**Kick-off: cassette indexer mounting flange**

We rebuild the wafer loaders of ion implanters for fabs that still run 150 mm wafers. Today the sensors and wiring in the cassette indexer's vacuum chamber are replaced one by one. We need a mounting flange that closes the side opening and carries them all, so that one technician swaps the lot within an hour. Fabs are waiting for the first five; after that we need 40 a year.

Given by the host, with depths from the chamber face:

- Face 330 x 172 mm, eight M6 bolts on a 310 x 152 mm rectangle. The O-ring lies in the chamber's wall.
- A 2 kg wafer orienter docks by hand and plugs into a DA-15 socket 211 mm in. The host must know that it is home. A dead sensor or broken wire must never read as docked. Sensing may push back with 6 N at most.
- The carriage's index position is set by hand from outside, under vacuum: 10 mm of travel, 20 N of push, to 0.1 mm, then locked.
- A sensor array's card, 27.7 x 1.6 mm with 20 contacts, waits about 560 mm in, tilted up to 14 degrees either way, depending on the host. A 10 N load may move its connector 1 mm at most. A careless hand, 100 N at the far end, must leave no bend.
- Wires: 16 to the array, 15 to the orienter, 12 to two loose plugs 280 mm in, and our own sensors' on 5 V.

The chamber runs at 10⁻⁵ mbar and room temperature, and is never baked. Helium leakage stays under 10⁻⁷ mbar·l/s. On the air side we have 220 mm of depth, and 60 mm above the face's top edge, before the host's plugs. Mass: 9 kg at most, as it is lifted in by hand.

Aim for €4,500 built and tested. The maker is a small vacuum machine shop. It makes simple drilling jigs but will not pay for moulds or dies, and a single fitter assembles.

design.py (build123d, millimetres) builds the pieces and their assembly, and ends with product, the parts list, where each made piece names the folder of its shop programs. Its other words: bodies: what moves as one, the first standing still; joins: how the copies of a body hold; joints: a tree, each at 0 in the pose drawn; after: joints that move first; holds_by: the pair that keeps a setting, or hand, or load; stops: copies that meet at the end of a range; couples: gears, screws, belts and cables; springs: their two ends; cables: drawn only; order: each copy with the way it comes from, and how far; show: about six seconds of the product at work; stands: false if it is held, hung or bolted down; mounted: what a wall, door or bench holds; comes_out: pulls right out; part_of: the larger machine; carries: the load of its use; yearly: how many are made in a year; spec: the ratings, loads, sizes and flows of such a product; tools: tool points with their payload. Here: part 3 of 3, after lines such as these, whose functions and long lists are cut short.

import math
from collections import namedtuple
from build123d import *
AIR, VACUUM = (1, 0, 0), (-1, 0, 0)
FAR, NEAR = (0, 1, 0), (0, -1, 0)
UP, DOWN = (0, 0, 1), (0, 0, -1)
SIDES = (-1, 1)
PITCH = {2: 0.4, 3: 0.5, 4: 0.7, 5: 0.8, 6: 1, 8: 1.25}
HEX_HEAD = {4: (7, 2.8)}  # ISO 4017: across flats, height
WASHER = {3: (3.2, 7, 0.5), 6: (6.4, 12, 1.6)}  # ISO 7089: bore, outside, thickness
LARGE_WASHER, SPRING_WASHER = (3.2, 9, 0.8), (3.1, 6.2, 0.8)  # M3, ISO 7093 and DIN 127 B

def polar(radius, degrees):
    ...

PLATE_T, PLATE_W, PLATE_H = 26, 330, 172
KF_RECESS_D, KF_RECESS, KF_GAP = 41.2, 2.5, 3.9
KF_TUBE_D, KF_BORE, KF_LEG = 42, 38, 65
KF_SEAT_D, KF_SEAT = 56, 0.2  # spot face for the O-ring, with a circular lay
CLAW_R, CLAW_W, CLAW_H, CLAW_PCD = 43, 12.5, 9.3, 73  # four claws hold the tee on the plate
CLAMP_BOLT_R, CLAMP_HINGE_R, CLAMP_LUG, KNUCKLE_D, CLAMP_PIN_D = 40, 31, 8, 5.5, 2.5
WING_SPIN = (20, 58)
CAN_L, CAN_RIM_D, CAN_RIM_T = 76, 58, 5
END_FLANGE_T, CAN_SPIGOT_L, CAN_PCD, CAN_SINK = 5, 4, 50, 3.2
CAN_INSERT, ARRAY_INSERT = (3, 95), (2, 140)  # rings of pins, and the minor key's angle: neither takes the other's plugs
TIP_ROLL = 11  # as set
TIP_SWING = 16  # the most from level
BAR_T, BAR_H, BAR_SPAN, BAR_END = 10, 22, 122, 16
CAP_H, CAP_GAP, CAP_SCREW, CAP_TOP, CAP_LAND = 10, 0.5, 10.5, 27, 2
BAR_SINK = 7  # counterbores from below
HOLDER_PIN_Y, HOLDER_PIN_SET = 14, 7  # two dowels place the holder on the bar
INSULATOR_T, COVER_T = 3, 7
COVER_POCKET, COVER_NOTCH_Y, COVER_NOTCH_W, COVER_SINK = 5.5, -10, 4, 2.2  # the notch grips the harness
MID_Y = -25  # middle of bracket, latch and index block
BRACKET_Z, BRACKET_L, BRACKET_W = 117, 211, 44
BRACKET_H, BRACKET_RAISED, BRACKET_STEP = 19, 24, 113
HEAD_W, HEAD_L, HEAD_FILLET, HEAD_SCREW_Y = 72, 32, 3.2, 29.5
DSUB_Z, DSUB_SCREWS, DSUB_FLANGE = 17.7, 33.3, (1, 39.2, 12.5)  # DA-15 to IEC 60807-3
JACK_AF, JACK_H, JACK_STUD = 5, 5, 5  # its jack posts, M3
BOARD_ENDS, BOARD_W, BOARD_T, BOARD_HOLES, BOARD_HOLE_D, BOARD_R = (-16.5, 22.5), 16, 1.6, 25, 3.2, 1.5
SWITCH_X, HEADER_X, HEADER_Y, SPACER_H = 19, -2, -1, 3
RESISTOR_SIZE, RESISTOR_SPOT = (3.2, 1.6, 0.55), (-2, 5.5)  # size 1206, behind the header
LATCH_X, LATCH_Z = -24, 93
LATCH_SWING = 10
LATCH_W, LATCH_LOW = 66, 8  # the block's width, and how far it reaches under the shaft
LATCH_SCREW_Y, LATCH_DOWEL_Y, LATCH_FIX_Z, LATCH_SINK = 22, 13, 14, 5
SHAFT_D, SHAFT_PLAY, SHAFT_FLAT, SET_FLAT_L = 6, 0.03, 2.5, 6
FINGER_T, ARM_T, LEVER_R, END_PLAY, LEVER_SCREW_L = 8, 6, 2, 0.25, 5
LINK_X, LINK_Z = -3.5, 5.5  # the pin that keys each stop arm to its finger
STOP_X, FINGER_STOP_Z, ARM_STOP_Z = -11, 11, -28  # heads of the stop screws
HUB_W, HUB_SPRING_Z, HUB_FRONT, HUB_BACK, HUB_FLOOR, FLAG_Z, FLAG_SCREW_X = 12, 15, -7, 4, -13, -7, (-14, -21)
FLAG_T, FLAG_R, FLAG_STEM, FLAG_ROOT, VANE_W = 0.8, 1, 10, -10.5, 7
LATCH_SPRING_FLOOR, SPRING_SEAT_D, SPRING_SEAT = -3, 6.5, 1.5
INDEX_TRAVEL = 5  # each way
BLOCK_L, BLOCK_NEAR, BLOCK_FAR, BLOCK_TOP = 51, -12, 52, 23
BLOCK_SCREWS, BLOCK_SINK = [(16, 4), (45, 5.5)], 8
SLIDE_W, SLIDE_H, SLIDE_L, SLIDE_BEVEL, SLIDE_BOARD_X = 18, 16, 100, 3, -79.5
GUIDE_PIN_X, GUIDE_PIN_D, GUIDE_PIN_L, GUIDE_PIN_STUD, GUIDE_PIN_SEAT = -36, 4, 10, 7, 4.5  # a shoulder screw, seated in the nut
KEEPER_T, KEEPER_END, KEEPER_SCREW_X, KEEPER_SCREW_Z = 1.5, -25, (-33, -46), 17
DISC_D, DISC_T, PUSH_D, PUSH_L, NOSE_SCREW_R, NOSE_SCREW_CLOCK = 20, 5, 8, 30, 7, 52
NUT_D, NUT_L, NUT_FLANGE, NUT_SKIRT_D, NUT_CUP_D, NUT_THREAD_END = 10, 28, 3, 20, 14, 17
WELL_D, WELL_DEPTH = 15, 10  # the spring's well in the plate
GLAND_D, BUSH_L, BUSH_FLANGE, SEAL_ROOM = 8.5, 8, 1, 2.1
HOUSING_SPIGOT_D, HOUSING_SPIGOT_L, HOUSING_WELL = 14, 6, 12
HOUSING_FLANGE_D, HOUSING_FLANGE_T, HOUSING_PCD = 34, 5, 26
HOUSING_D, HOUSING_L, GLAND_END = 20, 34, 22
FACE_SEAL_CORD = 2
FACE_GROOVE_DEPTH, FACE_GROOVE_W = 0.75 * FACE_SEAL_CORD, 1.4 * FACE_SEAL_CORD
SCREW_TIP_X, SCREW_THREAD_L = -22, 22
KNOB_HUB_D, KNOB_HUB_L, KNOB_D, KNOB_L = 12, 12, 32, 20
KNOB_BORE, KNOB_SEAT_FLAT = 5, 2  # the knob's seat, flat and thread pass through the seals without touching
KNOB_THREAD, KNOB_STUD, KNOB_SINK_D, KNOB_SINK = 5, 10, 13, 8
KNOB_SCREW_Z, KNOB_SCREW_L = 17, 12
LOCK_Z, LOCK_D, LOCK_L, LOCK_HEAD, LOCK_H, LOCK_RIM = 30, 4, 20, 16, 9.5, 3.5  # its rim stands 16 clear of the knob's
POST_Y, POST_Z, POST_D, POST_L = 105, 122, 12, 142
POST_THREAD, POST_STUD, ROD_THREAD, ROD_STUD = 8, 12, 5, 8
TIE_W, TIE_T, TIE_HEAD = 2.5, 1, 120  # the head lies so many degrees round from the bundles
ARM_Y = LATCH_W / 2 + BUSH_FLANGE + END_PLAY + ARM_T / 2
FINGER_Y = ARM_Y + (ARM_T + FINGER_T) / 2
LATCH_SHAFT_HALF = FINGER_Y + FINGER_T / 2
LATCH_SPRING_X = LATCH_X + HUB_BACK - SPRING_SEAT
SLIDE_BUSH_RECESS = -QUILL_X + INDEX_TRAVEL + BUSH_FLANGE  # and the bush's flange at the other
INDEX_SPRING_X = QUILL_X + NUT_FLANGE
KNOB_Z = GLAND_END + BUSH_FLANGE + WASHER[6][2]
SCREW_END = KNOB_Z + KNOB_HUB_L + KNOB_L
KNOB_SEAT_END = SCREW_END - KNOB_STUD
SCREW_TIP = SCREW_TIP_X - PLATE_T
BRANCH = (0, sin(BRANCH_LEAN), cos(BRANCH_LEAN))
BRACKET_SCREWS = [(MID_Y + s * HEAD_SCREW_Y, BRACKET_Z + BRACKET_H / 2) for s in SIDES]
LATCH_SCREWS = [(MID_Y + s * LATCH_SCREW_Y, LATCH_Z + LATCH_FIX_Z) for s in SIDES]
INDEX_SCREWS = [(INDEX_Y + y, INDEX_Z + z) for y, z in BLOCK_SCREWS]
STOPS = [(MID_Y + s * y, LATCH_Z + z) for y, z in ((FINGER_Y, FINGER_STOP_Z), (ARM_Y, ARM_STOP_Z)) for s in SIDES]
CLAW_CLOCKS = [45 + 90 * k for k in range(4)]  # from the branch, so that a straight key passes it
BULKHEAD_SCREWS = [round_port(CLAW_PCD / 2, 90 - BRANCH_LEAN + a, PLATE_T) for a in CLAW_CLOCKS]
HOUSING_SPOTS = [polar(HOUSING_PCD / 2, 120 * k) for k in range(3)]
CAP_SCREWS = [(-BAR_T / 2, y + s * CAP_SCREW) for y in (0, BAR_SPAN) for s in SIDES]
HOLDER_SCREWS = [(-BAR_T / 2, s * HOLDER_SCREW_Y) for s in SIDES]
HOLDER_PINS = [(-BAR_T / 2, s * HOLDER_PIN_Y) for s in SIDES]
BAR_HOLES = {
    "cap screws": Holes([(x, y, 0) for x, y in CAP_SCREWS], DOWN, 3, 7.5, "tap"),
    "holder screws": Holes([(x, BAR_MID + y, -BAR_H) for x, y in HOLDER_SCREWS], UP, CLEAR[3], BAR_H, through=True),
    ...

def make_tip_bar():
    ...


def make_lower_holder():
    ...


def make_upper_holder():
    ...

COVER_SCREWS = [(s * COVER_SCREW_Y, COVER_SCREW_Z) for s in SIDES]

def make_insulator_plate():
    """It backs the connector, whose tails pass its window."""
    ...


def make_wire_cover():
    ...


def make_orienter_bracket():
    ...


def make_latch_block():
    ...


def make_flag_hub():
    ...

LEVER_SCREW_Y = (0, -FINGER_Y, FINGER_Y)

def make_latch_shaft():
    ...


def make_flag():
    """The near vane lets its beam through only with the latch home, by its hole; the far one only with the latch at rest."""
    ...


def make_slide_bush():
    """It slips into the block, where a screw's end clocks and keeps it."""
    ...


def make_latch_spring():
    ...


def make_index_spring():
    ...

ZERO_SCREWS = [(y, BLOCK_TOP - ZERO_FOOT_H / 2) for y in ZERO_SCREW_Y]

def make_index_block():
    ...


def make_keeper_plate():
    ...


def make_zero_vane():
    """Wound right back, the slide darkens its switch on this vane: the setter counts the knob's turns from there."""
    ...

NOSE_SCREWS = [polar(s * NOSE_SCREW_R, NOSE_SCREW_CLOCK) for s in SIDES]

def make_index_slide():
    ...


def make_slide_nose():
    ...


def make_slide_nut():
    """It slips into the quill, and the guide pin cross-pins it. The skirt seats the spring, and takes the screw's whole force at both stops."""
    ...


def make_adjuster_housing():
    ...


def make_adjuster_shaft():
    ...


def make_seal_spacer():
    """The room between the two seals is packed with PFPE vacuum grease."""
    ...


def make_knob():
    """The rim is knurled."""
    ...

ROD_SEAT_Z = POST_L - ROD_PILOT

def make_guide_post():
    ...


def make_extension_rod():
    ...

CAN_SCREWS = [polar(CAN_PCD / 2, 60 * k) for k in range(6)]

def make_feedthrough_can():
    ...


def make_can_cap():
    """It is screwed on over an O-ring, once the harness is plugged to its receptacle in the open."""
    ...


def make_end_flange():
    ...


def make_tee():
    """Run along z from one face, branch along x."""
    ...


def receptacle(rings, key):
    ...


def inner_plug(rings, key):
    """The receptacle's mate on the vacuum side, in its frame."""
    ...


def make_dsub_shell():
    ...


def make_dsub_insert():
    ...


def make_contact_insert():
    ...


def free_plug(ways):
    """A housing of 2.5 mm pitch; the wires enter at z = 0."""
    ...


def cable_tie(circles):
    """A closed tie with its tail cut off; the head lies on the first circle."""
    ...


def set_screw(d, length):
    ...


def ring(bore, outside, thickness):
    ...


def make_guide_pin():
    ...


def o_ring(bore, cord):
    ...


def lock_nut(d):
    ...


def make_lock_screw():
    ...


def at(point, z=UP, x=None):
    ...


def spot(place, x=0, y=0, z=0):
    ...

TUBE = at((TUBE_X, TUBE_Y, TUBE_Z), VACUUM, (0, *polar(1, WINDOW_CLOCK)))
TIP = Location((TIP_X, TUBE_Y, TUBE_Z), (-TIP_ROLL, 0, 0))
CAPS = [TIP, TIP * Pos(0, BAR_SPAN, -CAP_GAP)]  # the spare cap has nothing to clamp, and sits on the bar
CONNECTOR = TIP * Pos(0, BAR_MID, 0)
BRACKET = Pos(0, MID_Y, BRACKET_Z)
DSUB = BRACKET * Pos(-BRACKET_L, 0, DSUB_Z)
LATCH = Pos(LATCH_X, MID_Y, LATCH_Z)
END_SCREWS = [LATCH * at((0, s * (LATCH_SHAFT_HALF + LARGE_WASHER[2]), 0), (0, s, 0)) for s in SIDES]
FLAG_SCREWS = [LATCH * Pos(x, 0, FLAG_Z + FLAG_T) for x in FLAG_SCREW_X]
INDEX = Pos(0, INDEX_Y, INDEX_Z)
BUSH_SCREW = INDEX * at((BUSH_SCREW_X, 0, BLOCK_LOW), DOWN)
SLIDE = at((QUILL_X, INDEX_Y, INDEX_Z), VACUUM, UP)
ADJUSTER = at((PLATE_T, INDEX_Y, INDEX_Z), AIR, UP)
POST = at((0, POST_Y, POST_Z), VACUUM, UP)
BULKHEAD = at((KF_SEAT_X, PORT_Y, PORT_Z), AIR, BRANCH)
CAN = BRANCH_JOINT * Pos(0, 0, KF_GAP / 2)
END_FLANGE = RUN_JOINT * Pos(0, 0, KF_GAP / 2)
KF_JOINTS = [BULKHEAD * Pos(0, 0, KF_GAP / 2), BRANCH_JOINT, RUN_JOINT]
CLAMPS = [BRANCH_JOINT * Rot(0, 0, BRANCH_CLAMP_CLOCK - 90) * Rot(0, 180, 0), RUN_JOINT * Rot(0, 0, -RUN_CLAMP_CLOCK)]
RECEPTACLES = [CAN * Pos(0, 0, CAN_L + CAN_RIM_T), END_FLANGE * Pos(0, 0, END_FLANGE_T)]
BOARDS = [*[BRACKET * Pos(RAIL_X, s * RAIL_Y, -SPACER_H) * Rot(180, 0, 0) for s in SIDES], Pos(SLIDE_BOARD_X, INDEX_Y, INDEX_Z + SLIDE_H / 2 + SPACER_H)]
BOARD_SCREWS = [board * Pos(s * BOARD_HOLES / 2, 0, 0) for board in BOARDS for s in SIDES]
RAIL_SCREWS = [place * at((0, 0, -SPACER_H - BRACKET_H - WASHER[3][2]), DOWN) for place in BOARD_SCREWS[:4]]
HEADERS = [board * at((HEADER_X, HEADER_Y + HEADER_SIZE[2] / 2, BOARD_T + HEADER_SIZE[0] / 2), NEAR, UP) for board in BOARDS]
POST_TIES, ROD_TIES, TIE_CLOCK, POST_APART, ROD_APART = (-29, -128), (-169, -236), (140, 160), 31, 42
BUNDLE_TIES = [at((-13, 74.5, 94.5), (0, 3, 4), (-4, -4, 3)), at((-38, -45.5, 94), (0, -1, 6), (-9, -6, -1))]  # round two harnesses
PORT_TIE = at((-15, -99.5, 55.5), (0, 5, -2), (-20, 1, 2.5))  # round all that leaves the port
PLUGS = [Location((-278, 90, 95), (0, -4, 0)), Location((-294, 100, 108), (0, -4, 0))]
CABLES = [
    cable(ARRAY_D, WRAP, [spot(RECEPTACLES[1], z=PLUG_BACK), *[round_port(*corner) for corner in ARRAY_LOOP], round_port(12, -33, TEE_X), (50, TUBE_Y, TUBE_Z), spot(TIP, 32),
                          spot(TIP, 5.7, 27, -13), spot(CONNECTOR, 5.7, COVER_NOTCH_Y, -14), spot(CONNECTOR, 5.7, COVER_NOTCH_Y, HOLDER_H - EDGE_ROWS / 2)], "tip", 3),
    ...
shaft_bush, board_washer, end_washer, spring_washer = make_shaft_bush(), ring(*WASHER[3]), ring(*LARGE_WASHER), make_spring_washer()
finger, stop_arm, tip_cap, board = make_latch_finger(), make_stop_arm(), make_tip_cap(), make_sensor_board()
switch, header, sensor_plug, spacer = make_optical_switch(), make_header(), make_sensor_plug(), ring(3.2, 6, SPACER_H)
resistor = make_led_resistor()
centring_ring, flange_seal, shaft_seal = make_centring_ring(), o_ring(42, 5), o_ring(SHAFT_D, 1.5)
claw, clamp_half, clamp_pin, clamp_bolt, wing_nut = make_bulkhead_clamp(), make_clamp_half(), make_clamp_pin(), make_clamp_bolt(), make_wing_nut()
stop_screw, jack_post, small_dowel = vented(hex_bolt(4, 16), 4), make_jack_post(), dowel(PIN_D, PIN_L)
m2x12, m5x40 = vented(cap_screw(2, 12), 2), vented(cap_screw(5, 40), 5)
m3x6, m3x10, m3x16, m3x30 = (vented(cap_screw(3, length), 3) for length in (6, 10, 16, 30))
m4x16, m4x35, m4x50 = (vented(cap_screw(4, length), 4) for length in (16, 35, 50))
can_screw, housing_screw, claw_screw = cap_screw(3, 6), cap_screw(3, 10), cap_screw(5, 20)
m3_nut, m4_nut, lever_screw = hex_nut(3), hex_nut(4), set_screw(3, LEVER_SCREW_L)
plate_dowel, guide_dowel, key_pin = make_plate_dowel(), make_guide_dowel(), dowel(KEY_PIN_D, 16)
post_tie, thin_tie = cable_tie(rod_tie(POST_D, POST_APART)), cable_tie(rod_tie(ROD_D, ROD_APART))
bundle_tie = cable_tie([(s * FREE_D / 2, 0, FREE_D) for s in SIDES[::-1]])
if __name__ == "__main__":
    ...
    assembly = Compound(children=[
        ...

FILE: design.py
        TIP * make_tip_bar(),  # Tip bar-1
        *[place * tip_cap for place in CAPS],  # Tip cap
        *[place * Pos(x, y, CAP_H) * m3x16 for place in CAPS for x, y in CAP_SCREWS[:2]],  # Cap screw
        *[TIP * at((0, y, z), VACUUM) * guide_dowel for _, y, z in BAR_HOLES["guide dowels"].spots],  # Guide dowel
        *[TIP * at((0, y, z), VACUUM) * key_pin for _, y, z in BAR_HOLES["key pins"].spots],  # Key pin
        *[CONNECTOR * Pos(x, y, -HOLDER_PIN_SET) * small_dowel for x, y in HOLDER_PINS],  # Holder dowel
        CONNECTOR * make_lower_holder(),  # Lower holder-1
        CONNECTOR * make_upper_holder(),  # Upper holder-1
        *[CONNECTOR * at((x, y, BAR_SINK - BAR_H), DOWN) * m3x30 for x, y in HOLDER_SCREWS],  # Holder screw
        CONNECTOR * make_contact_insert(),  # Contact insert-1
        CONNECTOR * make_insulator_plate(),  # Insulator plate-1
        CONNECTOR * Pos(INSULATOR_T, 0, 0) * make_wire_cover(),  # Wire cover-1
        *[CONNECTOR * at((INSULATOR_T + COVER_T - COVER_SINK, y, z), AIR) * m2x12 for y, z in COVER_SCREWS],  # Cover screw
        BRACKET * make_orienter_bracket(),  # Orienter bracket-1
        *[at((-HEAD_L, y, z), VACUUM) * m5x40 for y, z in BRACKET_SCREWS],  # Bracket screw
        DSUB * make_dsub_shell(),  # Orienter socket shell-1
        DSUB * make_dsub_insert(),  # Orienter socket insert-1
        *[DSUB * at((-DSUB_FLANGE[0], s * DSUB_SCREWS / 2, 0), VACUUM, FAR) * jack_post for s in SIDES],  # Orienter socket screw
        *[place * board for place in BOARDS],  # Sensor board
        *[place * Pos(SWITCH_X, 0, BOARD_T) * switch for place in BOARDS],  # Optical switch
        *[place * Pos(*RESISTOR_SPOT, BOARD_T) * resistor for place in BOARDS],  # LED resistor
        *[place * header for place in HEADERS],  # Header
        *[place * sensor_plug for place in HEADERS],  # Sensor plug
        *[place * Pos(0, 0, -SPACER_H) * spacer for place in BOARD_SCREWS],  # Board spacer
        *[place * at((0, 0, z), way) * board_washer for z, way in ((-SPACER_H - BRACKET_H, DOWN), (BOARD_T, UP)) for place in BOARD_SCREWS[:4]],  # Rail washer
        *[place * Pos(0, 0, SPRING_WASHER[2]) * m3x30 for place in RAIL_SCREWS],  # Rail screw
        *[place * Pos(0, 0, BOARD_T + WASHER[3][2]) * m3_nut for place in BOARD_SCREWS[:4]],  # Rail nut
        *[place * Pos(0, 0, BOARD_T) * m3x10 for place in BOARD_SCREWS[4:]],  # Index board screw
        Pos(0, MID_Y, LATCH_Z) * make_latch_block(),  # Latch block-1
        *[at((LATCH_SINK - HEAD_L, y, z), VACUUM) * m4x35 for y, z in LATCH_SCREWS],  # Latch block screw
        *[LATCH * at((0, s * LATCH_W / 2, 0), (0, -s, 0)) * shaft_bush for s in SIDES],  # Shaft bush
        LATCH * at((0, 0, 0), FAR, VACUUM) * make_latch_shaft(),  # Latch shaft-1
        *[LATCH * Pos(0, s * FINGER_Y, 0) * finger for s in SIDES],  # Latch finger
        *[LATCH * Pos(0, s * ARM_Y, 0) * stop_arm for s in SIDES],  # Stop arm
        *[LATCH * at((LINK_X, s * LATCH_SHAFT_HALF, LINK_Z), (0, -s, 0)) * small_dowel for s in SIDES],  # Link pin
        LATCH * make_flag_hub(),  # Flag hub-1
        *[LATCH * at((-SHAFT_FLAT - LEVER_SCREW_L, y, 0), VACUUM) * lever_screw for y in LEVER_SCREW_Y],  # Lever set screw
        *[LATCH * at((0, s * LATCH_SHAFT_HALF, 0), (0, s, 0)) * end_washer for s in SIDES],  # End washer
        LATCH * make_flag(),  # Flag-1
        *[place * spring_washer for place in [*END_SCREWS, *FLAG_SCREWS, *RAIL_SCREWS, BUSH_SCREW]],  # Spring washer
        *[place * Pos(0, 0, SPRING_WASHER[2]) * m3x6 for place in END_SCREWS],  # End screw
        *[place * Pos(0, 0, SPRING_WASHER[2]) * m3x6 for place in FLAG_SCREWS],  # Flag screw
        at((LATCH_SPRING_X, MID_Y, LATCH_Z + HUB_SPRING_Z), AIR) * make_latch_spring(),  # Latch spring-1
        *[at((STOP_X + HEX_HEAD[4][1], y, z), VACUUM, UP) * stop_screw for y, z in STOPS],  # Stop screw
        *[at((0, y, z), VACUUM, UP) * m4_nut for y, z in STOPS],  # Stop nut
        INDEX * make_index_block(),  # Index block-1
        *[at((BLOCK_SINK - BLOCK_L, y, z), VACUUM) * m4x50 for y, z in INDEX_SCREWS],  # Index block screw
        INDEX * at((-SLIDE_BUSH_RECESS, 0, 0), VACUUM, UP) * make_slide_bush(),  # Slide bush-1
        BUSH_SCREW * Pos(0, 0, SPRING_WASHER[2]) * m3x6,  # Bush screw-1
        INDEX * make_zero_vane(),  # Zero vane-1
        *[INDEX * at((-BLOCK_L - FLAG_T, y, z), VACUUM) * m3x6 for y, z in ZERO_SCREWS],  # Vane screw
        INDEX * at((0, BLOCK_NEAR, 0), NEAR, AIR) * make_keeper_plate(),  # Keeper plate-1
        *[INDEX * at((x, BLOCK_NEAR - KEEPER_T, KEEPER_SCREW_Z), NEAR) * m3x6 for x in KEEPER_SCREW_X],  # Keeper screw
        SLIDE * make_index_slide(),  # Index slide-1
        SLIDE * make_slide_nut(),  # Slide nut-1
        INDEX * at((GUIDE_PIN_X, -GUIDE_PIN_SEAT, 0), NEAR) * make_guide_pin(),  # Guide pin-1
        SLIDE * Pos(0, 0, SLIDE_L) * make_slide_nose(),  # Slide nose-1
        *[SLIDE * Pos(x, y, SLIDE_L + DISC_T) * m3x10 for x, y in NOSE_SCREWS],  # Nose screw
        INDEX * at((INDEX_SPRING_X, 0, 0), AIR) * make_index_spring(),  # Index spring-1
        ADJUSTER * make_adjuster_housing(),  # Adjuster housing-1
        ADJUSTER * Pos(0, 0, -FACE_GROOVE_DEPTH / 2) * o_ring(HOUSING_SPIGOT_D, FACE_SEAL_CORD),  # Housing seal-1
        *[ADJUSTER * Pos(x, y, HOUSING_FLANGE_T) * housing_screw for x, y in HOUSING_SPOTS],  # Housing screw
        *[ADJUSTER * at((0, 0, z), way) * shaft_bush for z, way in ((-HOUSING_SPIGOT_L, UP), (GLAND_END, DOWN))],  # Shaft bush
        *[ADJUSTER * Pos(0, 0, z) * shaft_seal for z in (BUSH_L + SEAL_ROOM / 2 - HOUSING_SPIGOT_L, GLAND_END - BUSH_L - SEAL_ROOM / 2)],  # Shaft seal
        ADJUSTER * Pos(0, 0, BUSH_L + SEAL_ROOM - HOUSING_SPIGOT_L) * make_seal_spacer(),  # Seal spacer-1
        ADJUSTER * make_adjuster_shaft(),  # Adjuster shaft-1
        ADJUSTER * at((0, 0, KNOB_Z), DOWN) * ring(*WASHER[6]),  # Thrust washer-1
        ADJUSTER * Pos(0, 0, KNOB_Z) * make_knob(),  # Knob-1
        ADJUSTER * Pos(0, 0, SCREW_END - KNOB_SINK) * lock_nut(KNOB_THREAD),  # Knob nut-1
        ADJUSTER * at((KNOB_SEAT_FLAT + KNOB_SCREW_L, 0, KNOB_Z + KNOB_SCREW_Z), AIR) * set_screw(4, KNOB_SCREW_L),  # Knob set screw-1
        ADJUSTER * at((0, -KNOB_HUB_D / 2 - LOCK_L, LOCK_Z), NEAR) * make_lock_screw(),  # Lock screw-1
        POST * make_guide_post(),  # Guide post-1
        POST * Pos(0, 0, ROD_SEAT_Z) * make_extension_rod(),  # Extension rod-1
        BULKHEAD * Pos(0, 0, KF_GAP) * make_tee(),  # Tee-1
        *[place * centring_ring for place in KF_JOINTS],  # Centring ring
        *[place * flange_seal for place in KF_JOINTS],  # Flange seal
        *[BULKHEAD * Pos(0, 0, KF_SEAT) * Rot(0, 0, a) * claw for a in CLAW_CLOCKS],  # Bulkhead clamp
        *[at((PLATE_T + CLAW_H, y, z), AIR) * claw_screw for _, y, z in BULKHEAD_SCREWS],  # Bulkhead screw
        CAN * make_feedthrough_can(),  # Feedthrough can-1
        CAN * Pos(0, 0, CAN_L - FACE_GROOVE_DEPTH / 2) * o_ring(KF_BORE, FACE_SEAL_CORD),  # Can seal-1
        CAN * Pos(0, 0, CAN_L) * make_can_cap(),  # Can cap-1
        *[CAN * Pos(x, y, CAN_L + CAN_RIM_T - CAN_SINK) * can_screw for x, y in CAN_SCREWS],  # Can screw
        END_FLANGE * make_end_flange(),  # End flange-1
        RECEPTACLES[0] * receptacle(*CAN_INSERT),  # Receptacle-1
        RECEPTACLES[0] * inner_plug(*CAN_INSERT),  # Harness plug-1
        RECEPTACLES[1] * receptacle(*ARRAY_INSERT),  # Array receptacle-1
        RECEPTACLES[1] * inner_plug(*ARRAY_INSERT),  # Array plug-1
        *[place * Rot(0, a, 0) * clamp_half for place in CLAMPS for a in (0, 180)],  # Clamp half
        *[place * Pos(0, -CLAMP_HINGE_R, 0) * clamp_pin for place in CLAMPS],  # Clamp pin
        *[place * at((CLAMP_LUG, CLAMP_BOLT_R, 0), AIR) * clamp_bolt for place in CLAMPS],  # Clamp bolt
        *[place * at((-CLAMP_LUG, CLAMP_BOLT_R, 0), VACUUM, FAR) * Rot(0, 0, a) * wing_nut for place, a in zip(CLAMPS, WING_SPIN)],  # Wing nut
        *[at((x, POST_Y, POST_Z), AIR, (0, *polar(1, TIE_CLOCK[0] + TIE_HEAD))) * post_tie for x in POST_TIES],  # Post tie
        *[at((x, POST_Y, POST_Z), AIR, (0, *polar(1, TIE_CLOCK[1] + TIE_HEAD))) * thin_tie for x in ROD_TIES],  # Rod tie
        *[place * bundle_tie for place in BUNDLE_TIES],  # Bundle tie
        PORT_TIE * cable_tie([(s * 7.5, 0, 10.5) for s in SIDES[::-1]]),  # Port tie-1
        PLUGS[0] * free_plug(8),  # Wide plug-1
        PLUGS[1] * free_plug(4),  # Narrow plug-1
    ])


# ---------------------------------------------------------------- product
def made(name, material, finish, **more):
    return {name: {"folder": name.lower().replace(" ", "_"), "material": material, "finish": finish, **more}}


def standard(size, *names):
    return {name: {"bought": size, "finish": "stainless steel"} for name in names}


def unit(name, bought, material, finish, grams, **more):
    return {name: {"bought": bought, "material": material, "finish": finish, "grams": grams, **more}}


def thread(male, d, z0, z1):
    return [{"male": male, "d": d, "pitch": PITCH[d], "from": [0, 0, z0], "to": [0, 0, z1]}]


def copies(name, *numbers):
    return [f"{name}-{n}" for n in numbers or (1,)]


def put(names, way=None, travel=30, **more):
    return {"put": names, **({"from": list(way), "travel": travel} if way else {}), **more}


def axis_of(place, way=UP):
    return [round(v, 4) for v in (place * Pos(way)).position - place.position]


ALUMINIUM, BARE = "aluminium 6061-T6", "aluminium"
WELDABLE, FREE_CUTTING, STEEL = "stainless steel 304", "stainless steel 303", "stainless steel"  # rods and shafts from cold-drawn bar, 400 MPa
SPRING_WIRE = "stainless spring steel 301"  # spring-hard, EN 10270-3 1.4310
BUSH_PLASTIC = "acetal (POM)"  # unfilled; the loader's chamber stays at room temperature and is never baked
HARD_PIN = "stainless steel 420"
KF_CLAMP = "KF40 hinged clamp with wing nut, ISO 2861"
DSUB_SOCKET = "D-sub socket DA-15, solder cups, 5 A"
TIE = "cable tie 2.5 x 100, ETFE, 80 N", "ETFE", "#2f8f86 plastic", 0.3
TIP_UP, TIP_DOWN = axis_of(TIP), axis_of(TIP, DOWN)
DOWN_BRANCH = axis_of(CAN, DOWN)

PIECES = {
    **made("Flange plate", ALUMINIUM, BARE), **made("Tube", WELDABLE, "polished stainless steel"), **made("Tube socket", WELDABLE, "polished stainless steel"),
    **made("Tip pin", WELDABLE, "polished stainless steel"), **made("Wire guard", "PTFE", "white plastic"), **made("Window grommet", "PTFE", "white plastic"),
    **made("Tip bar", ALUMINIUM, BARE), **made("Tip cap", ALUMINIUM, BARE), **made("Lower holder", ALUMINIUM, BARE), **made("Upper holder", ALUMINIUM, BARE),
    **made("Insulator plate", "phenolic laminate", "#c9b022 plastic"),
    **made("Wire cover", BUSH_PLASTIC, "black plastic"), **made("Orienter bracket", ALUMINIUM, BARE), **made("Sensor board", "FR4", "green plastic"),
    **made("Latch block", ALUMINIUM, BARE), **made("Latch shaft", FREE_CUTTING, STEEL), **made("Latch finger", FREE_CUTTING, STEEL), **made("Stop arm", FREE_CUTTING, STEEL),
    **made("Flag hub", ALUMINIUM, BARE), **made("Flag", WELDABLE, STEEL), **made("Latch spring", SPRING_WIRE, STEEL), **made("Shaft bush", BUSH_PLASTIC, "white plastic"),

    **made("Index block", ALUMINIUM, BARE), **made("Keeper plate", WELDABLE, "polished stainless steel"), **made("Slide bush", BUSH_PLASTIC, "white plastic"),
    **made("Index slide", ALUMINIUM, BARE), **made("Slide nose", FREE_CUTTING, STEEL), **made("Index spring", SPRING_WIRE, STEEL), **made("Zero vane", WELDABLE, STEEL),
    **made("Slide nut", FREE_CUTTING, "silver", threads=thread(False, 6, -NUT_FLANGE, NUT_THREAD_END)),
    **made("Adjuster shaft", FREE_CUTTING, STEEL, threads=thread(True, 6, SCREW_TIP, SCREW_TIP + SCREW_THREAD_L) + thread(True, KNOB_THREAD, SCREW_END, KNOB_SEAT_END + 1.6)),
    **made("Adjuster housing", FREE_CUTTING, STEEL), **made("Seal spacer", "PTFE", "white plastic"), **made("Knob", ALUMINIUM, "black anodised aluminium"),
    **made("Guide post", FREE_CUTTING, "polished stainless steel", threads=thread(True, POST_THREAD, -POST_STUD, -2.5) + thread(False, ROD_THREAD, ROD_SEAT_Z, ROD_SEAT_Z - ROD_STUD - 2)),
    **made("Extension rod", FREE_CUTTING, "polished stainless steel", threads=thread(True, ROD_THREAD, -ROD_STUD, -1.6)),
    **made("Feedthrough can", WELDABLE, "polished stainless steel"), **made("Can cap", WELDABLE, "polished stainless steel"), **made("End flange", WELDABLE, STEEL),
    # Every headed screw on the vacuum side is bored through, and the plate's dowels have a flat that leads to a vent, so that no hole keeps its air.
    **standard("ISO4762 M2x12 vented", "Cover screw"),
    **standard("ISO4762 M3x6 vented", "End screw", "Flag screw", "Keeper screw", "Bush screw", "Vane screw"),
    **standard("ISO4762 M3x10 vented", "Index board screw", "Nose screw"),
    **standard("ISO4762 M3x16 vented", "Cap screw"), **standard("ISO4762 M3x30 vented", "Holder screw", "Rail screw"),
    **standard("ISO4762 M4x16 vented", "Socket screw"), **standard("ISO4762 M4x35 vented", "Latch block screw"), **standard("ISO4762 M4x50 vented", "Index block screw"),
    **standard("ISO4017 M4x16 vented", "Stop screw"), **standard("ISO4762 M5x40 vented", "Bracket screw"),
    **standard("ISO4762 M3x6", "Can screw"), **standard("ISO4762 M3x10", "Housing screw"), **standard("ISO4762 M5x20", "Bulkhead screw"),
    **standard("ISO4026 M3x5", "Lever set screw"), **standard("ISO4026 M4x12", "Knob set screw"),
    **standard("ISO4032 M3", "Rail nut"), **standard("ISO7040 M5", "Knob nut"), **standard("ISO4032 M4", "Stop nut"),
    **standard("ISO7089 M3", "Rail washer"), **standard("ISO7089 M6", "Thrust washer"),
    **standard("ISO2338 3x12", "Link pin", "Socket dowel", "Holder dowel"),
    **unit("Plate dowel", "vented dowel pin 4 m6 x 12, with air-release flat, stainless", FREE_CUTTING, STEEL, 1.2),
    **unit("Guide dowel", "bullet-nosed dowel pin 4 m6 x 20, stainless", FREE_CUTTING, STEEL, 1.8),
    **unit("Guide pin", "shoulder screw 4 x 10, M3, stainless", FREE_CUTTING, STEEL, 2.1, threads=thread(True, 3, -1.5, -GUIDE_PIN_STUD)),
    **unit("Orienter socket screw", "D-sub jack post M3, hex 5 x 5, stud 6, stainless", FREE_CUTTING, STEEL, 0.9, threads=thread(True, 3, 0, -JACK_STUD - DSUB_FLANGE[0])),
    **unit("Key pin", "hardened dowel pin 2.5 m6 x 16, stainless C1, ISO 8734", HARD_PIN, STEEL, 0.6),
    **unit("Roll stop pin", "hardened dowel pin 5 m6 x 16, stainless C1, ISO 8734", HARD_PIN, STEEL, 2.4),
    **unit("End washer", "large washer ISO7093 M3, 9 x 0.8, stainless", WELDABLE, STEEL, 0.35),
    **unit("Spring washer", "spring lock washer M3, DIN 127 B, 3.1 x 6.2 x 0.8", "stainless spring steel 301", STEEL, 0.12),
    **{name: {"bought": f"ORING {size}", "material": "rubber FKM", "finish": "black rubber"} for name, size in (("Flange seal", "42x5"), ("Shaft seal", "6x1.5"), ("Housing seal", "14x2"), ("Can seal", "38x2"))},
    **unit("Board spacer", "aluminium round spacer M3 x 3, plain, outside 6", "aluminium", "plain aluminium", 0.16),
    **unit("Lock screw", "knurled thumb screw M4 x 20, with collar, head 16 x 9.5", FREE_CUTTING, STEEL, 9.3, threads=thread(True, LOCK_D, 0, -LOCK_L)),
    **unit("Tee", "KF40 equal tee, ISO 2861, 130 x 65", WELDABLE, STEEL, 430),
    **unit("Centring ring", "KF40 centring ring, ISO 2861", WELDABLE, STEEL, 12),
    **unit("Bulkhead clamp", "KF claw clamp for base plates, DN 32 to 50, for an M5 screw", "aluminium", BARE, 5),
    **unit("Clamp half", KF_CLAMP, WELDABLE, "polished stainless steel", 38), **unit("Clamp pin", KF_CLAMP, WELDABLE, STEEL, 0.4),
    **unit("Clamp bolt", KF_CLAMP, WELDABLE, STEEL, 5, threads=thread(True, 5, -10, -26)),
    **unit("Wing nut", KF_CLAMP, "PA6-GF30", "#b81c16 plastic", 2.5, threads=thread(False, 5, 0, 11)),
    **unit("Receptacle", "hermetic miniature receptacle, double-ended, 37 pins, key N, 3 A, weld mount", WELDABLE, "polished stainless steel", 35),
    **unit("Array receptacle", "hermetic miniature receptacle, double-ended, 19 pins, key A, 3 A, weld mount", WELDABLE, "polished stainless steel", 35),
    **unit("Harness plug", "vacuum-side plug, push-on, 37 crimp sockets, key N, 3 A", "PEEK", "beige plastic", 8),
    **unit("Array plug", "vacuum-side plug, push-on, 19 crimp sockets, key A, 3 A", "PEEK", "beige plastic", 6),
    **unit("Orienter socket shell", DSUB_SOCKET, "brass", "gold", 4), **unit("Orienter socket insert", DSUB_SOCKET, "PBT-GF30", "black plastic", 4),
    **unit("Contact insert", "card-edge connector, 2 x 10 contacts, 2.54 mm pitch, solder eyelets, no ears, 3 A", "PBT-GF30", "black plastic", 4),
    **unit("Optical switch", "slotted optical switch EE-SX1042, 5 V", "PC", "black plastic", 0.8),
    **unit("LED resistor", "thick-film resistor 200 ohm, size 1206, 0.25 W", "alumina ceramic", "black plastic", 0.01),
    **unit("Header", "board header JST S3B-PH-K, side entry, 3 pins, 2 A", "PA6", "#b9771c plastic", 0.2),
    **unit("Sensor plug", "plug JST PHR-3, 3 ways, 2 A", "PA6", "#b9771c plastic", 0.2),
    **unit("Wide plug", "plug JST XHP-8, 8 ways, 3 A", "PA6", "white plastic", 0.8),
    **unit("Narrow plug", "plug JST XHP-4, 4 ways, 3 A", "PA6", "white plastic", 0.4),
    **unit("Post tie", *TIE, flexible=True), **unit("Rod tie", *TIE, flexible=True), **unit("Bundle tie", *TIE, flexible=True), **unit("Port tie", *TIE, flexible=True),
}


def board_steps(n):
    """A sensor board with its parts soldered on, built aside."""
    up = axis_of(BOARDS[n - 1])
    return {"group": f"board {n}", "steps": [put(copies("Sensor board", n)), put(copies("Optical switch", n) + copies("LED resistor", n) + copies("Header", n), up, 15)]}


def clamp_steps(n):
    side, along = axis_of(CLAMPS[n - 1], AIR), axis_of(CLAMPS[n - 1])
    other = [-v for v in side]
    return [put(copies("Clamp half", 2 * n - 1), side, 40), put(copies("Clamp half", 2 * n), other, 40), put(copies("Clamp pin", n), along, 12),
            put(copies("Clamp bolt", n), side), put(copies("Wing nut", n), other)]


# The harnesses are drawn through and soldered before the wire cover and the orienter's socket go on, and their crimp sockets are clicked into the two
# vacuum-side plugs beyond the can and the tee, in the open; they are no step here
ORDER = [
    put(copies("Flange plate")),
    put(copies("Plate dowel", *range(1, 7)), VACUUM, 15),
    put(copies("Socket dowel"), AIR, 20),
    put(copies("Stop nut", 1, 2, 3, 4), VACUUM, 10),  # run onto their bolts first, and tightened once the latch is set
    put(copies("Stop screw", 1, 2, 3, 4), VACUUM),
    {"group": "tube", "steps": [put(copies("Tube")), put(copies("Tube socket"), AIR, 20), put(copies("Tip pin"), VACUUM, 20), put(copies("Roll stop pin"), DOWN, 15),
                               put(copies("Window grommet"), axis_of(TUBE, AIR), 10)]},
    put(copies("Wire guard"), VACUUM),
    put(["@tube"], VACUUM),
    put(copies("Socket screw", 1, 2), AIR),
    {"group": "flag", "steps": [put(copies("Flag hub")), put(copies("Flag"), UP, 30), put(copies("Spring washer", 3, 4), UP, 30), put(copies("Flag screw", 1, 2), UP, 35)]},
    *[{"group": f"finger {n}", "steps": [put(copies("Latch finger", n)), put(copies("Link pin", n), way, 15)]} for n, way in ((1, NEAR), (2, FAR))],
    {"group": "latch", "steps": [
        put(copies("Latch block")), put(copies("Shaft bush", 1), NEAR, 15), put(copies("Shaft bush", 2), FAR, 15), put(copies("Latch spring"), VACUUM, 35),
        put(["@flag"], VACUUM), put(copies("Latch shaft"), NEAR, 100),
        put(copies("Stop arm", 1), NEAR, 20), put(copies("Stop arm", 2), FAR, 20), put(["@finger 1"], NEAR, 15), put(["@finger 2"], FAR, 15),
        *[put(copies(name, n), way, 10) for name in ("End washer", "Spring washer", "End screw") for n, way in ((1, NEAR), (2, FAR))],
        put(copies("Lever set screw", 1, 2, 3), VACUUM, 15)]},
    put(["@latch"], VACUUM, 15),
    put(copies("Latch block screw", 1, 2), VACUUM, 40),
    board_steps(3),
    {"group": "slide", "steps": [
        put(copies("Index slide")), put(copies("Slide nose"), VACUUM, 15), put(copies("Nose screw", 1, 2), VACUUM, 15),
        put(copies("Board spacer", 5, 6), UP, 10), put(["@board 3"], UP, 15), put(copies("Index board screw", 1, 2), UP, 20)]},
    {"group": "index", "steps": [
        put(copies("Index block")), put(copies("Slide bush"), AIR, 60), put(copies("Spring washer", 9), DOWN, 5), put(copies("Bush screw"), DOWN, 10),
        put(copies("Zero vane"), VACUUM, 10), put(copies("Vane screw", 1, 2), VACUUM, 15), put(["@slide"], VACUUM, 55), put(copies("Slide nut"), AIR, 45),
        put(copies("Keeper plate"), NEAR, 10), put(copies("Keeper screw", 1, 2), NEAR, 15), put(copies("Guide pin"), NEAR, 25)]},
    put(copies("Index spring"), VACUUM, 25),
    put(["@index"], VACUUM, 40),
    put(copies("Index block screw", 1, 2), VACUUM, 60),
    put(copies("Centring ring", 1), AIR, 10),
    put(copies("Flange seal", 1), AIR, 10),
    put(copies("Tee"), AIR, 15),
    *[put(copies("Bulkhead clamp", n), path=[[5, 0, 0], [30 * v for v in axis_of(BULKHEAD * Rot(0, 0, a), AIR)], [15, 0, 0]]) for n, a in enumerate(CLAW_CLOCKS, 1)],
    put(copies("Bulkhead screw", 1, 2, 3, 4), AIR, 40),
    {"group": "adjuster", "steps": [
        put(copies("Adjuster housing")), put(copies("Shaft bush", 3), VACUUM, 15), put(copies("Shaft seal", 1), AIR, 40), put(copies("Seal spacer"), AIR, 40),
        put(copies("Shaft seal", 2), AIR), put(copies("Shaft bush", 4), AIR)]},
    put(copies("Adjuster shaft"), AIR, 60),  # screwed into the slide's nut, not pushed
    put(copies("Housing seal"), AIR, 60),
    put(["@adjuster"], AIR, 70),
    put(copies("Housing screw", 1, 2, 3), AIR, 15),
    put(copies("Thrust washer"), AIR, 40),
    put(copies("Knob"), AIR, 40),
    put(copies("Knob nut"), AIR, 15),
    put(copies("Knob set screw"), UP, 20),
    put(copies("Lock screw"), FAR, 10),
    board_steps(1),
    board_steps(2),
    {"group": "socket", "steps": [put(copies("Orienter socket shell")), put(copies("Orienter socket insert"), AIR, 15)]},  # bought as one
    {"group": "bracket", "steps": [
        put(copies("Orienter bracket")), put(copies("Rail washer", 1, 2, 3, 4), UP, 10), put(copies("Spring washer", 5, 6, 7, 8), UP, 10), put(copies("Rail screw", 1, 2, 3, 4), UP, 35),
        put(copies("Board spacer", 1, 2, 3, 4), DOWN, 15), put(["@board 1"], DOWN, 15), put(["@board 2"], DOWN, 15), put(copies("Rail washer", 5, 6, 7, 8), DOWN, 10),
        put(copies("Rail nut", 1, 2, 3, 4), DOWN, 10), put(["@socket"], VACUUM, 15), put(copies("Orienter socket screw", 1, 2), VACUUM, 10)]},
    put(["@bracket"], path=[[-8, 0, 0], [0, 0, 50]]),
    put(copies("Bracket screw", 1, 2), VACUUM, 45),
    put(copies("Sensor plug", 1, 2), FAR, 8),
    put(copies("Sensor plug", 3), NEAR, 8),
    put(copies("Guide post"), VACUUM, 20),
    put(copies("Extension rod"), VACUUM),
    {"group": "tip", "steps": [
        put(copies("Tip bar")), put(copies("Guide dowel", 1, 2), AIR, 25), put(copies("Key pin", 1, 2), VACUUM, 15), put(copies("Holder dowel", 1, 2), TIP_UP, 15),
        put(copies("Lower holder"), TIP_UP, 15), put(copies("Contact insert"), TIP_UP, 15), put(copies("Upper holder"), TIP_UP, 20), put(copies("Holder screw", 1, 2), TIP_DOWN, 40),
        put(copies("Insulator plate"), AIR, 10), put(copies("Wire cover"), AIR, 10), put(copies("Cover screw", 1, 2), AIR, 20), put(copies("Tip cap", 2), TIP_UP, 15), put(copies("Cap screw", 3, 4), TIP_UP, 20)]},
    put(["@tip"], DOWN, 15),
    put(copies("Tip cap", 1), TIP_UP, 15),
    put(copies("Cap screw", 1, 2), TIP_UP, 20),
    put(copies("Post tie", 1, 2) + copies("Rod tie", 1, 2) + copies("Bundle tie", 1, 2) + copies("Port tie"), in_place="tied"),
    put(copies("Wide plug") + copies("Narrow plug"), DOWN, 15),
    {"group": "cap", "steps": [put(copies("Can cap")), put(copies("Receptacle"), BRANCH, 20), put(copies("Harness plug"), DOWN_BRANCH, 15)]},
    {"group": "end", "steps": [put(copies("End flange")), put(copies("Array receptacle"), AIR, 20), put(copies("Array plug"), VACUUM, 15)]},
    put(copies("Centring ring", 2), BRANCH, 10), put(copies("Flange seal", 2), BRANCH, 10), put(copies("Feedthrough can"), BRANCH, 15), *clamp_steps(1),
    put(copies("Can seal"), BRANCH, 10), put(["@cap"], BRANCH, 25), put(copies("Can screw", *range(1, 7)), BRANCH, 15),
    put(copies("Centring ring", 3), AIR, 10), put(copies("Flange seal", 3), AIR, 10), put(["@end"], AIR, 25), *clamp_steps(2),
]

product = {
    "name": "Cassette indexer mounting flange",
    "yearly": 40,
    "part_of": "wafer loader of an ion implanter",
    "stands": False,
    "mounted": ["Flange plate-1"],
    "pieces": PIECES,
    "bodies": {
        "frame": ["Flange plate-1"],
        "knob": ["Adjuster shaft-1", "Knob-1", "Knob set screw-1", "Knob nut-1"],
        "lock": ["Lock screw-1"],
        "slide": ["Index slide-1", "Slide nut-1", "Guide pin-1", "Slide nose-1", *copies("Nose screw", 1, 2), "Sensor board-3", "Optical switch-3", "LED resistor-3", "Header-3", "Sensor plug-3",
                  *copies("Board spacer", 5, 6), *copies("Index board screw", 1, 2)],
        "latch": ["Latch shaft-1", *copies("Latch finger", 1, 2), *copies("Stop arm", 1, 2), "Flag hub-1", "Flag-1", *copies("Flag screw", 1, 2),
                  *copies("Lever set screw", 1, 2, 3), *copies("Link pin", 1, 2), *copies("Spring washer", 1, 2, 3, 4), *copies("End washer", 1, 2), *copies("End screw", 1, 2)],
        "tip": ["Tip bar-1", *copies("Tip cap", 1, 2), *copies("Cap screw", 1, 2, 3, 4), *copies("Guide dowel", 1, 2), *copies("Key pin", 1, 2), "Lower holder-1", "Upper holder-1",
                *copies("Holder dowel", 1, 2), *copies("Holder screw", 1, 2), "Contact insert-1", "Insulator plate-1", "Wire cover-1", *copies("Cover screw", 1, 2)],
    },
    "joins": [  # welds are TIG; the receptacles' are laser welds
        ["Tube-1", "Tube socket-1", "weld"], ["Tube-1", "Tip pin-1", "weld"], ["Receptacle-1", "Can cap-1", "weld"], ["Array receptacle-1", "End flange-1", "weld"],
        *[[name, "Flange plate-1", "press"] for name in copies("Plate dowel", *range(1, 7)) + copies("Socket dowel")],
        *[[name, "Tip bar-1", "press"] for name in copies("Guide dowel", 1, 2) + copies("Key pin", 1, 2) + copies("Holder dowel", 1, 2)],
        *[[name, "Latch block-1", "press"] for name in copies("Shaft bush", 1, 2)],
        *[[name, "Adjuster housing-1", "press"] for name in copies("Shaft bush", 3, 4)],
        *[[f"Link pin-{n}", f"Latch finger-{n}", "press"] for n in (1, 2)],
        ["Roll stop pin-1", "Tip pin-1", "press"], ["Window grommet-1", "Tube-1", "snap"],
        *[[f"{part}-{n}", f"Sensor board-{n}", "solder"] for part in ("Optical switch", "LED resistor", "Header") for n in (1, 2, 3)],
        *[[f"Sensor plug-{n}", f"Header-{n}", "press"] for n in (1, 2, 3)],  # held by the contacts and a friction lock
        ["Harness plug-1", "Receptacle-1", "press"], ["Array plug-1", "Array receptacle-1", "press"],  # pushed on, and held by their contacts
        *[[name, "Guide post-1", "tie"] for name in copies("Post tie", 1, 2)],
        *[[name, "Extension rod-1", "tie"] for name in copies("Rod tie", 1, 2)],
        *[[f"Clamp half-{n}", flange, "clamp"] for flanges, ns in ((("Tee-1", "Feedthrough can-1"), (1, 2)), (("Tee-1", "End flange-1"), (3, 4))) for flange in flanges for n in ns],
    ],
    "joints": [
        {"name": "lock", "type": "screw", "on": "frame", "moves": "lock", "at": spot(ADJUSTER, z=LOCK_Z), "axis": FAR, "pitch": PITCH[LOCK_D],
         "range": [0, 360 * (HOUSING_D - KNOB_HUB_D) / 2 / PITCH[LOCK_D]], "comes_out": True},
        {"name": "knob", "type": "hinge", "on": "frame", "moves": "knob", "at": spot(ADJUSTER), "axis": AIR, "range": [s * 360 * INDEX_TRAVEL / PITCH[6] for s in SIDES],
         "after": {"lock": 360}, "holds_by": ["Lock screw-1", "Knob-1"]},
        {"name": "index", "type": "slide", "on": "frame", "moves": "slide", "at": spot(INDEX, GUIDE_PIN_X), "axis": VACUUM, "range": [-INDEX_TRAVEL, INDEX_TRAVEL]},
        {"name": "latch", "type": "hinge", "on": "frame", "moves": "latch", "at": spot(LATCH), "axis": FAR, "range": [0, LATCH_SWING]},
        {"name": "tip roll", "type": "hinge", "on": "frame", "moves": "tip", "at": spot(TIP, -BAR_T / 2), "axis": AIR, "range": [TIP_ROLL - TIP_SWING, TIP_ROLL + TIP_SWING],
         "holds_by": ["Tip cap-1", "Tip pin-1"]},
    ],
    "couples": [{"follows": "index", "drive": "knob", "ratio": PITCH[6] / 360, "between": ["Slide nut-1", "Adjuster shaft-1"]}],
    "stops": [
        {"joint": "index", "at": -INDEX_TRAVEL, "between": ["Slide nut-1", "Flange plate-1"]},
        {"joint": "index", "at": INDEX_TRAVEL, "between": ["Slide nut-1", "Slide bush-1"]},
        {"joint": "latch", "at": 0, "between": ["Stop arm-1", "Stop screw-3"]},
        {"joint": "latch", "at": LATCH_SWING, "between": ["Latch finger-1", "Stop screw-1"]},
        *[{"joint": "tip roll", "at": TIP_ROLL + s * TIP_SWING, "between": ["Tip bar-1", "Roll stop pin-1"]} for s in SIDES],
    ],
    "springs": [
        {"copy": "Latch spring-1", "from": ["latch", [LATCH_SPRING_X, MID_Y, LATCH_Z + HUB_SPRING_Z]], "to": ["frame", [LATCH_SPRING_FLOOR, MID_Y, LATCH_Z + HUB_SPRING_Z]]},
        {"copy": "Index spring-1", "from": ["slide", spot(INDEX, INDEX_SPRING_X)], "to": ["frame", spot(INDEX, WELL_DEPTH)]},
    ],
    "cables": CABLES,
    "order": ORDER,
    "carries": [{"on": ["Orienter bracket-1"], "newtons": 20}],
    "tools": [{"on": "Orienter bracket-1", "at": spot(BRACKET, -BRACKET_L / 2), "payload_kg": 2}],
    "show": [
        {"move": {"tip roll": TIP_ROLL + TIP_SWING}, "seconds": 0.8},
        {"move": {"tip roll": TIP_ROLL, "lock": 360}, "seconds": 0.6},
        {"move": {"knob": 1800}, "seconds": 1.2},
        {"move": {"knob": -1800}, "seconds": 1.6},
        {"move": {"knob": 0}, "seconds": 1},
        {"move": {"lock": 0, "latch": LATCH_SWING}, "seconds": 0.7},
        {"move": {"latch": 0, "tip roll": 0}, "seconds": 0.7},
    ],
    "spec": {
        "grams": 7300,
        "volts": 5,  # for the boards; the orienter's 24 V only passes through
        "work": [{"drive": "knob", "by": "finger", "out": "index", "travel": 2 * INDEX_TRAVEL, "newtons": 20}],
        "loads": [{"on": "Tip bar-1", "newtons": 10, "way": DOWN}],
    },
}
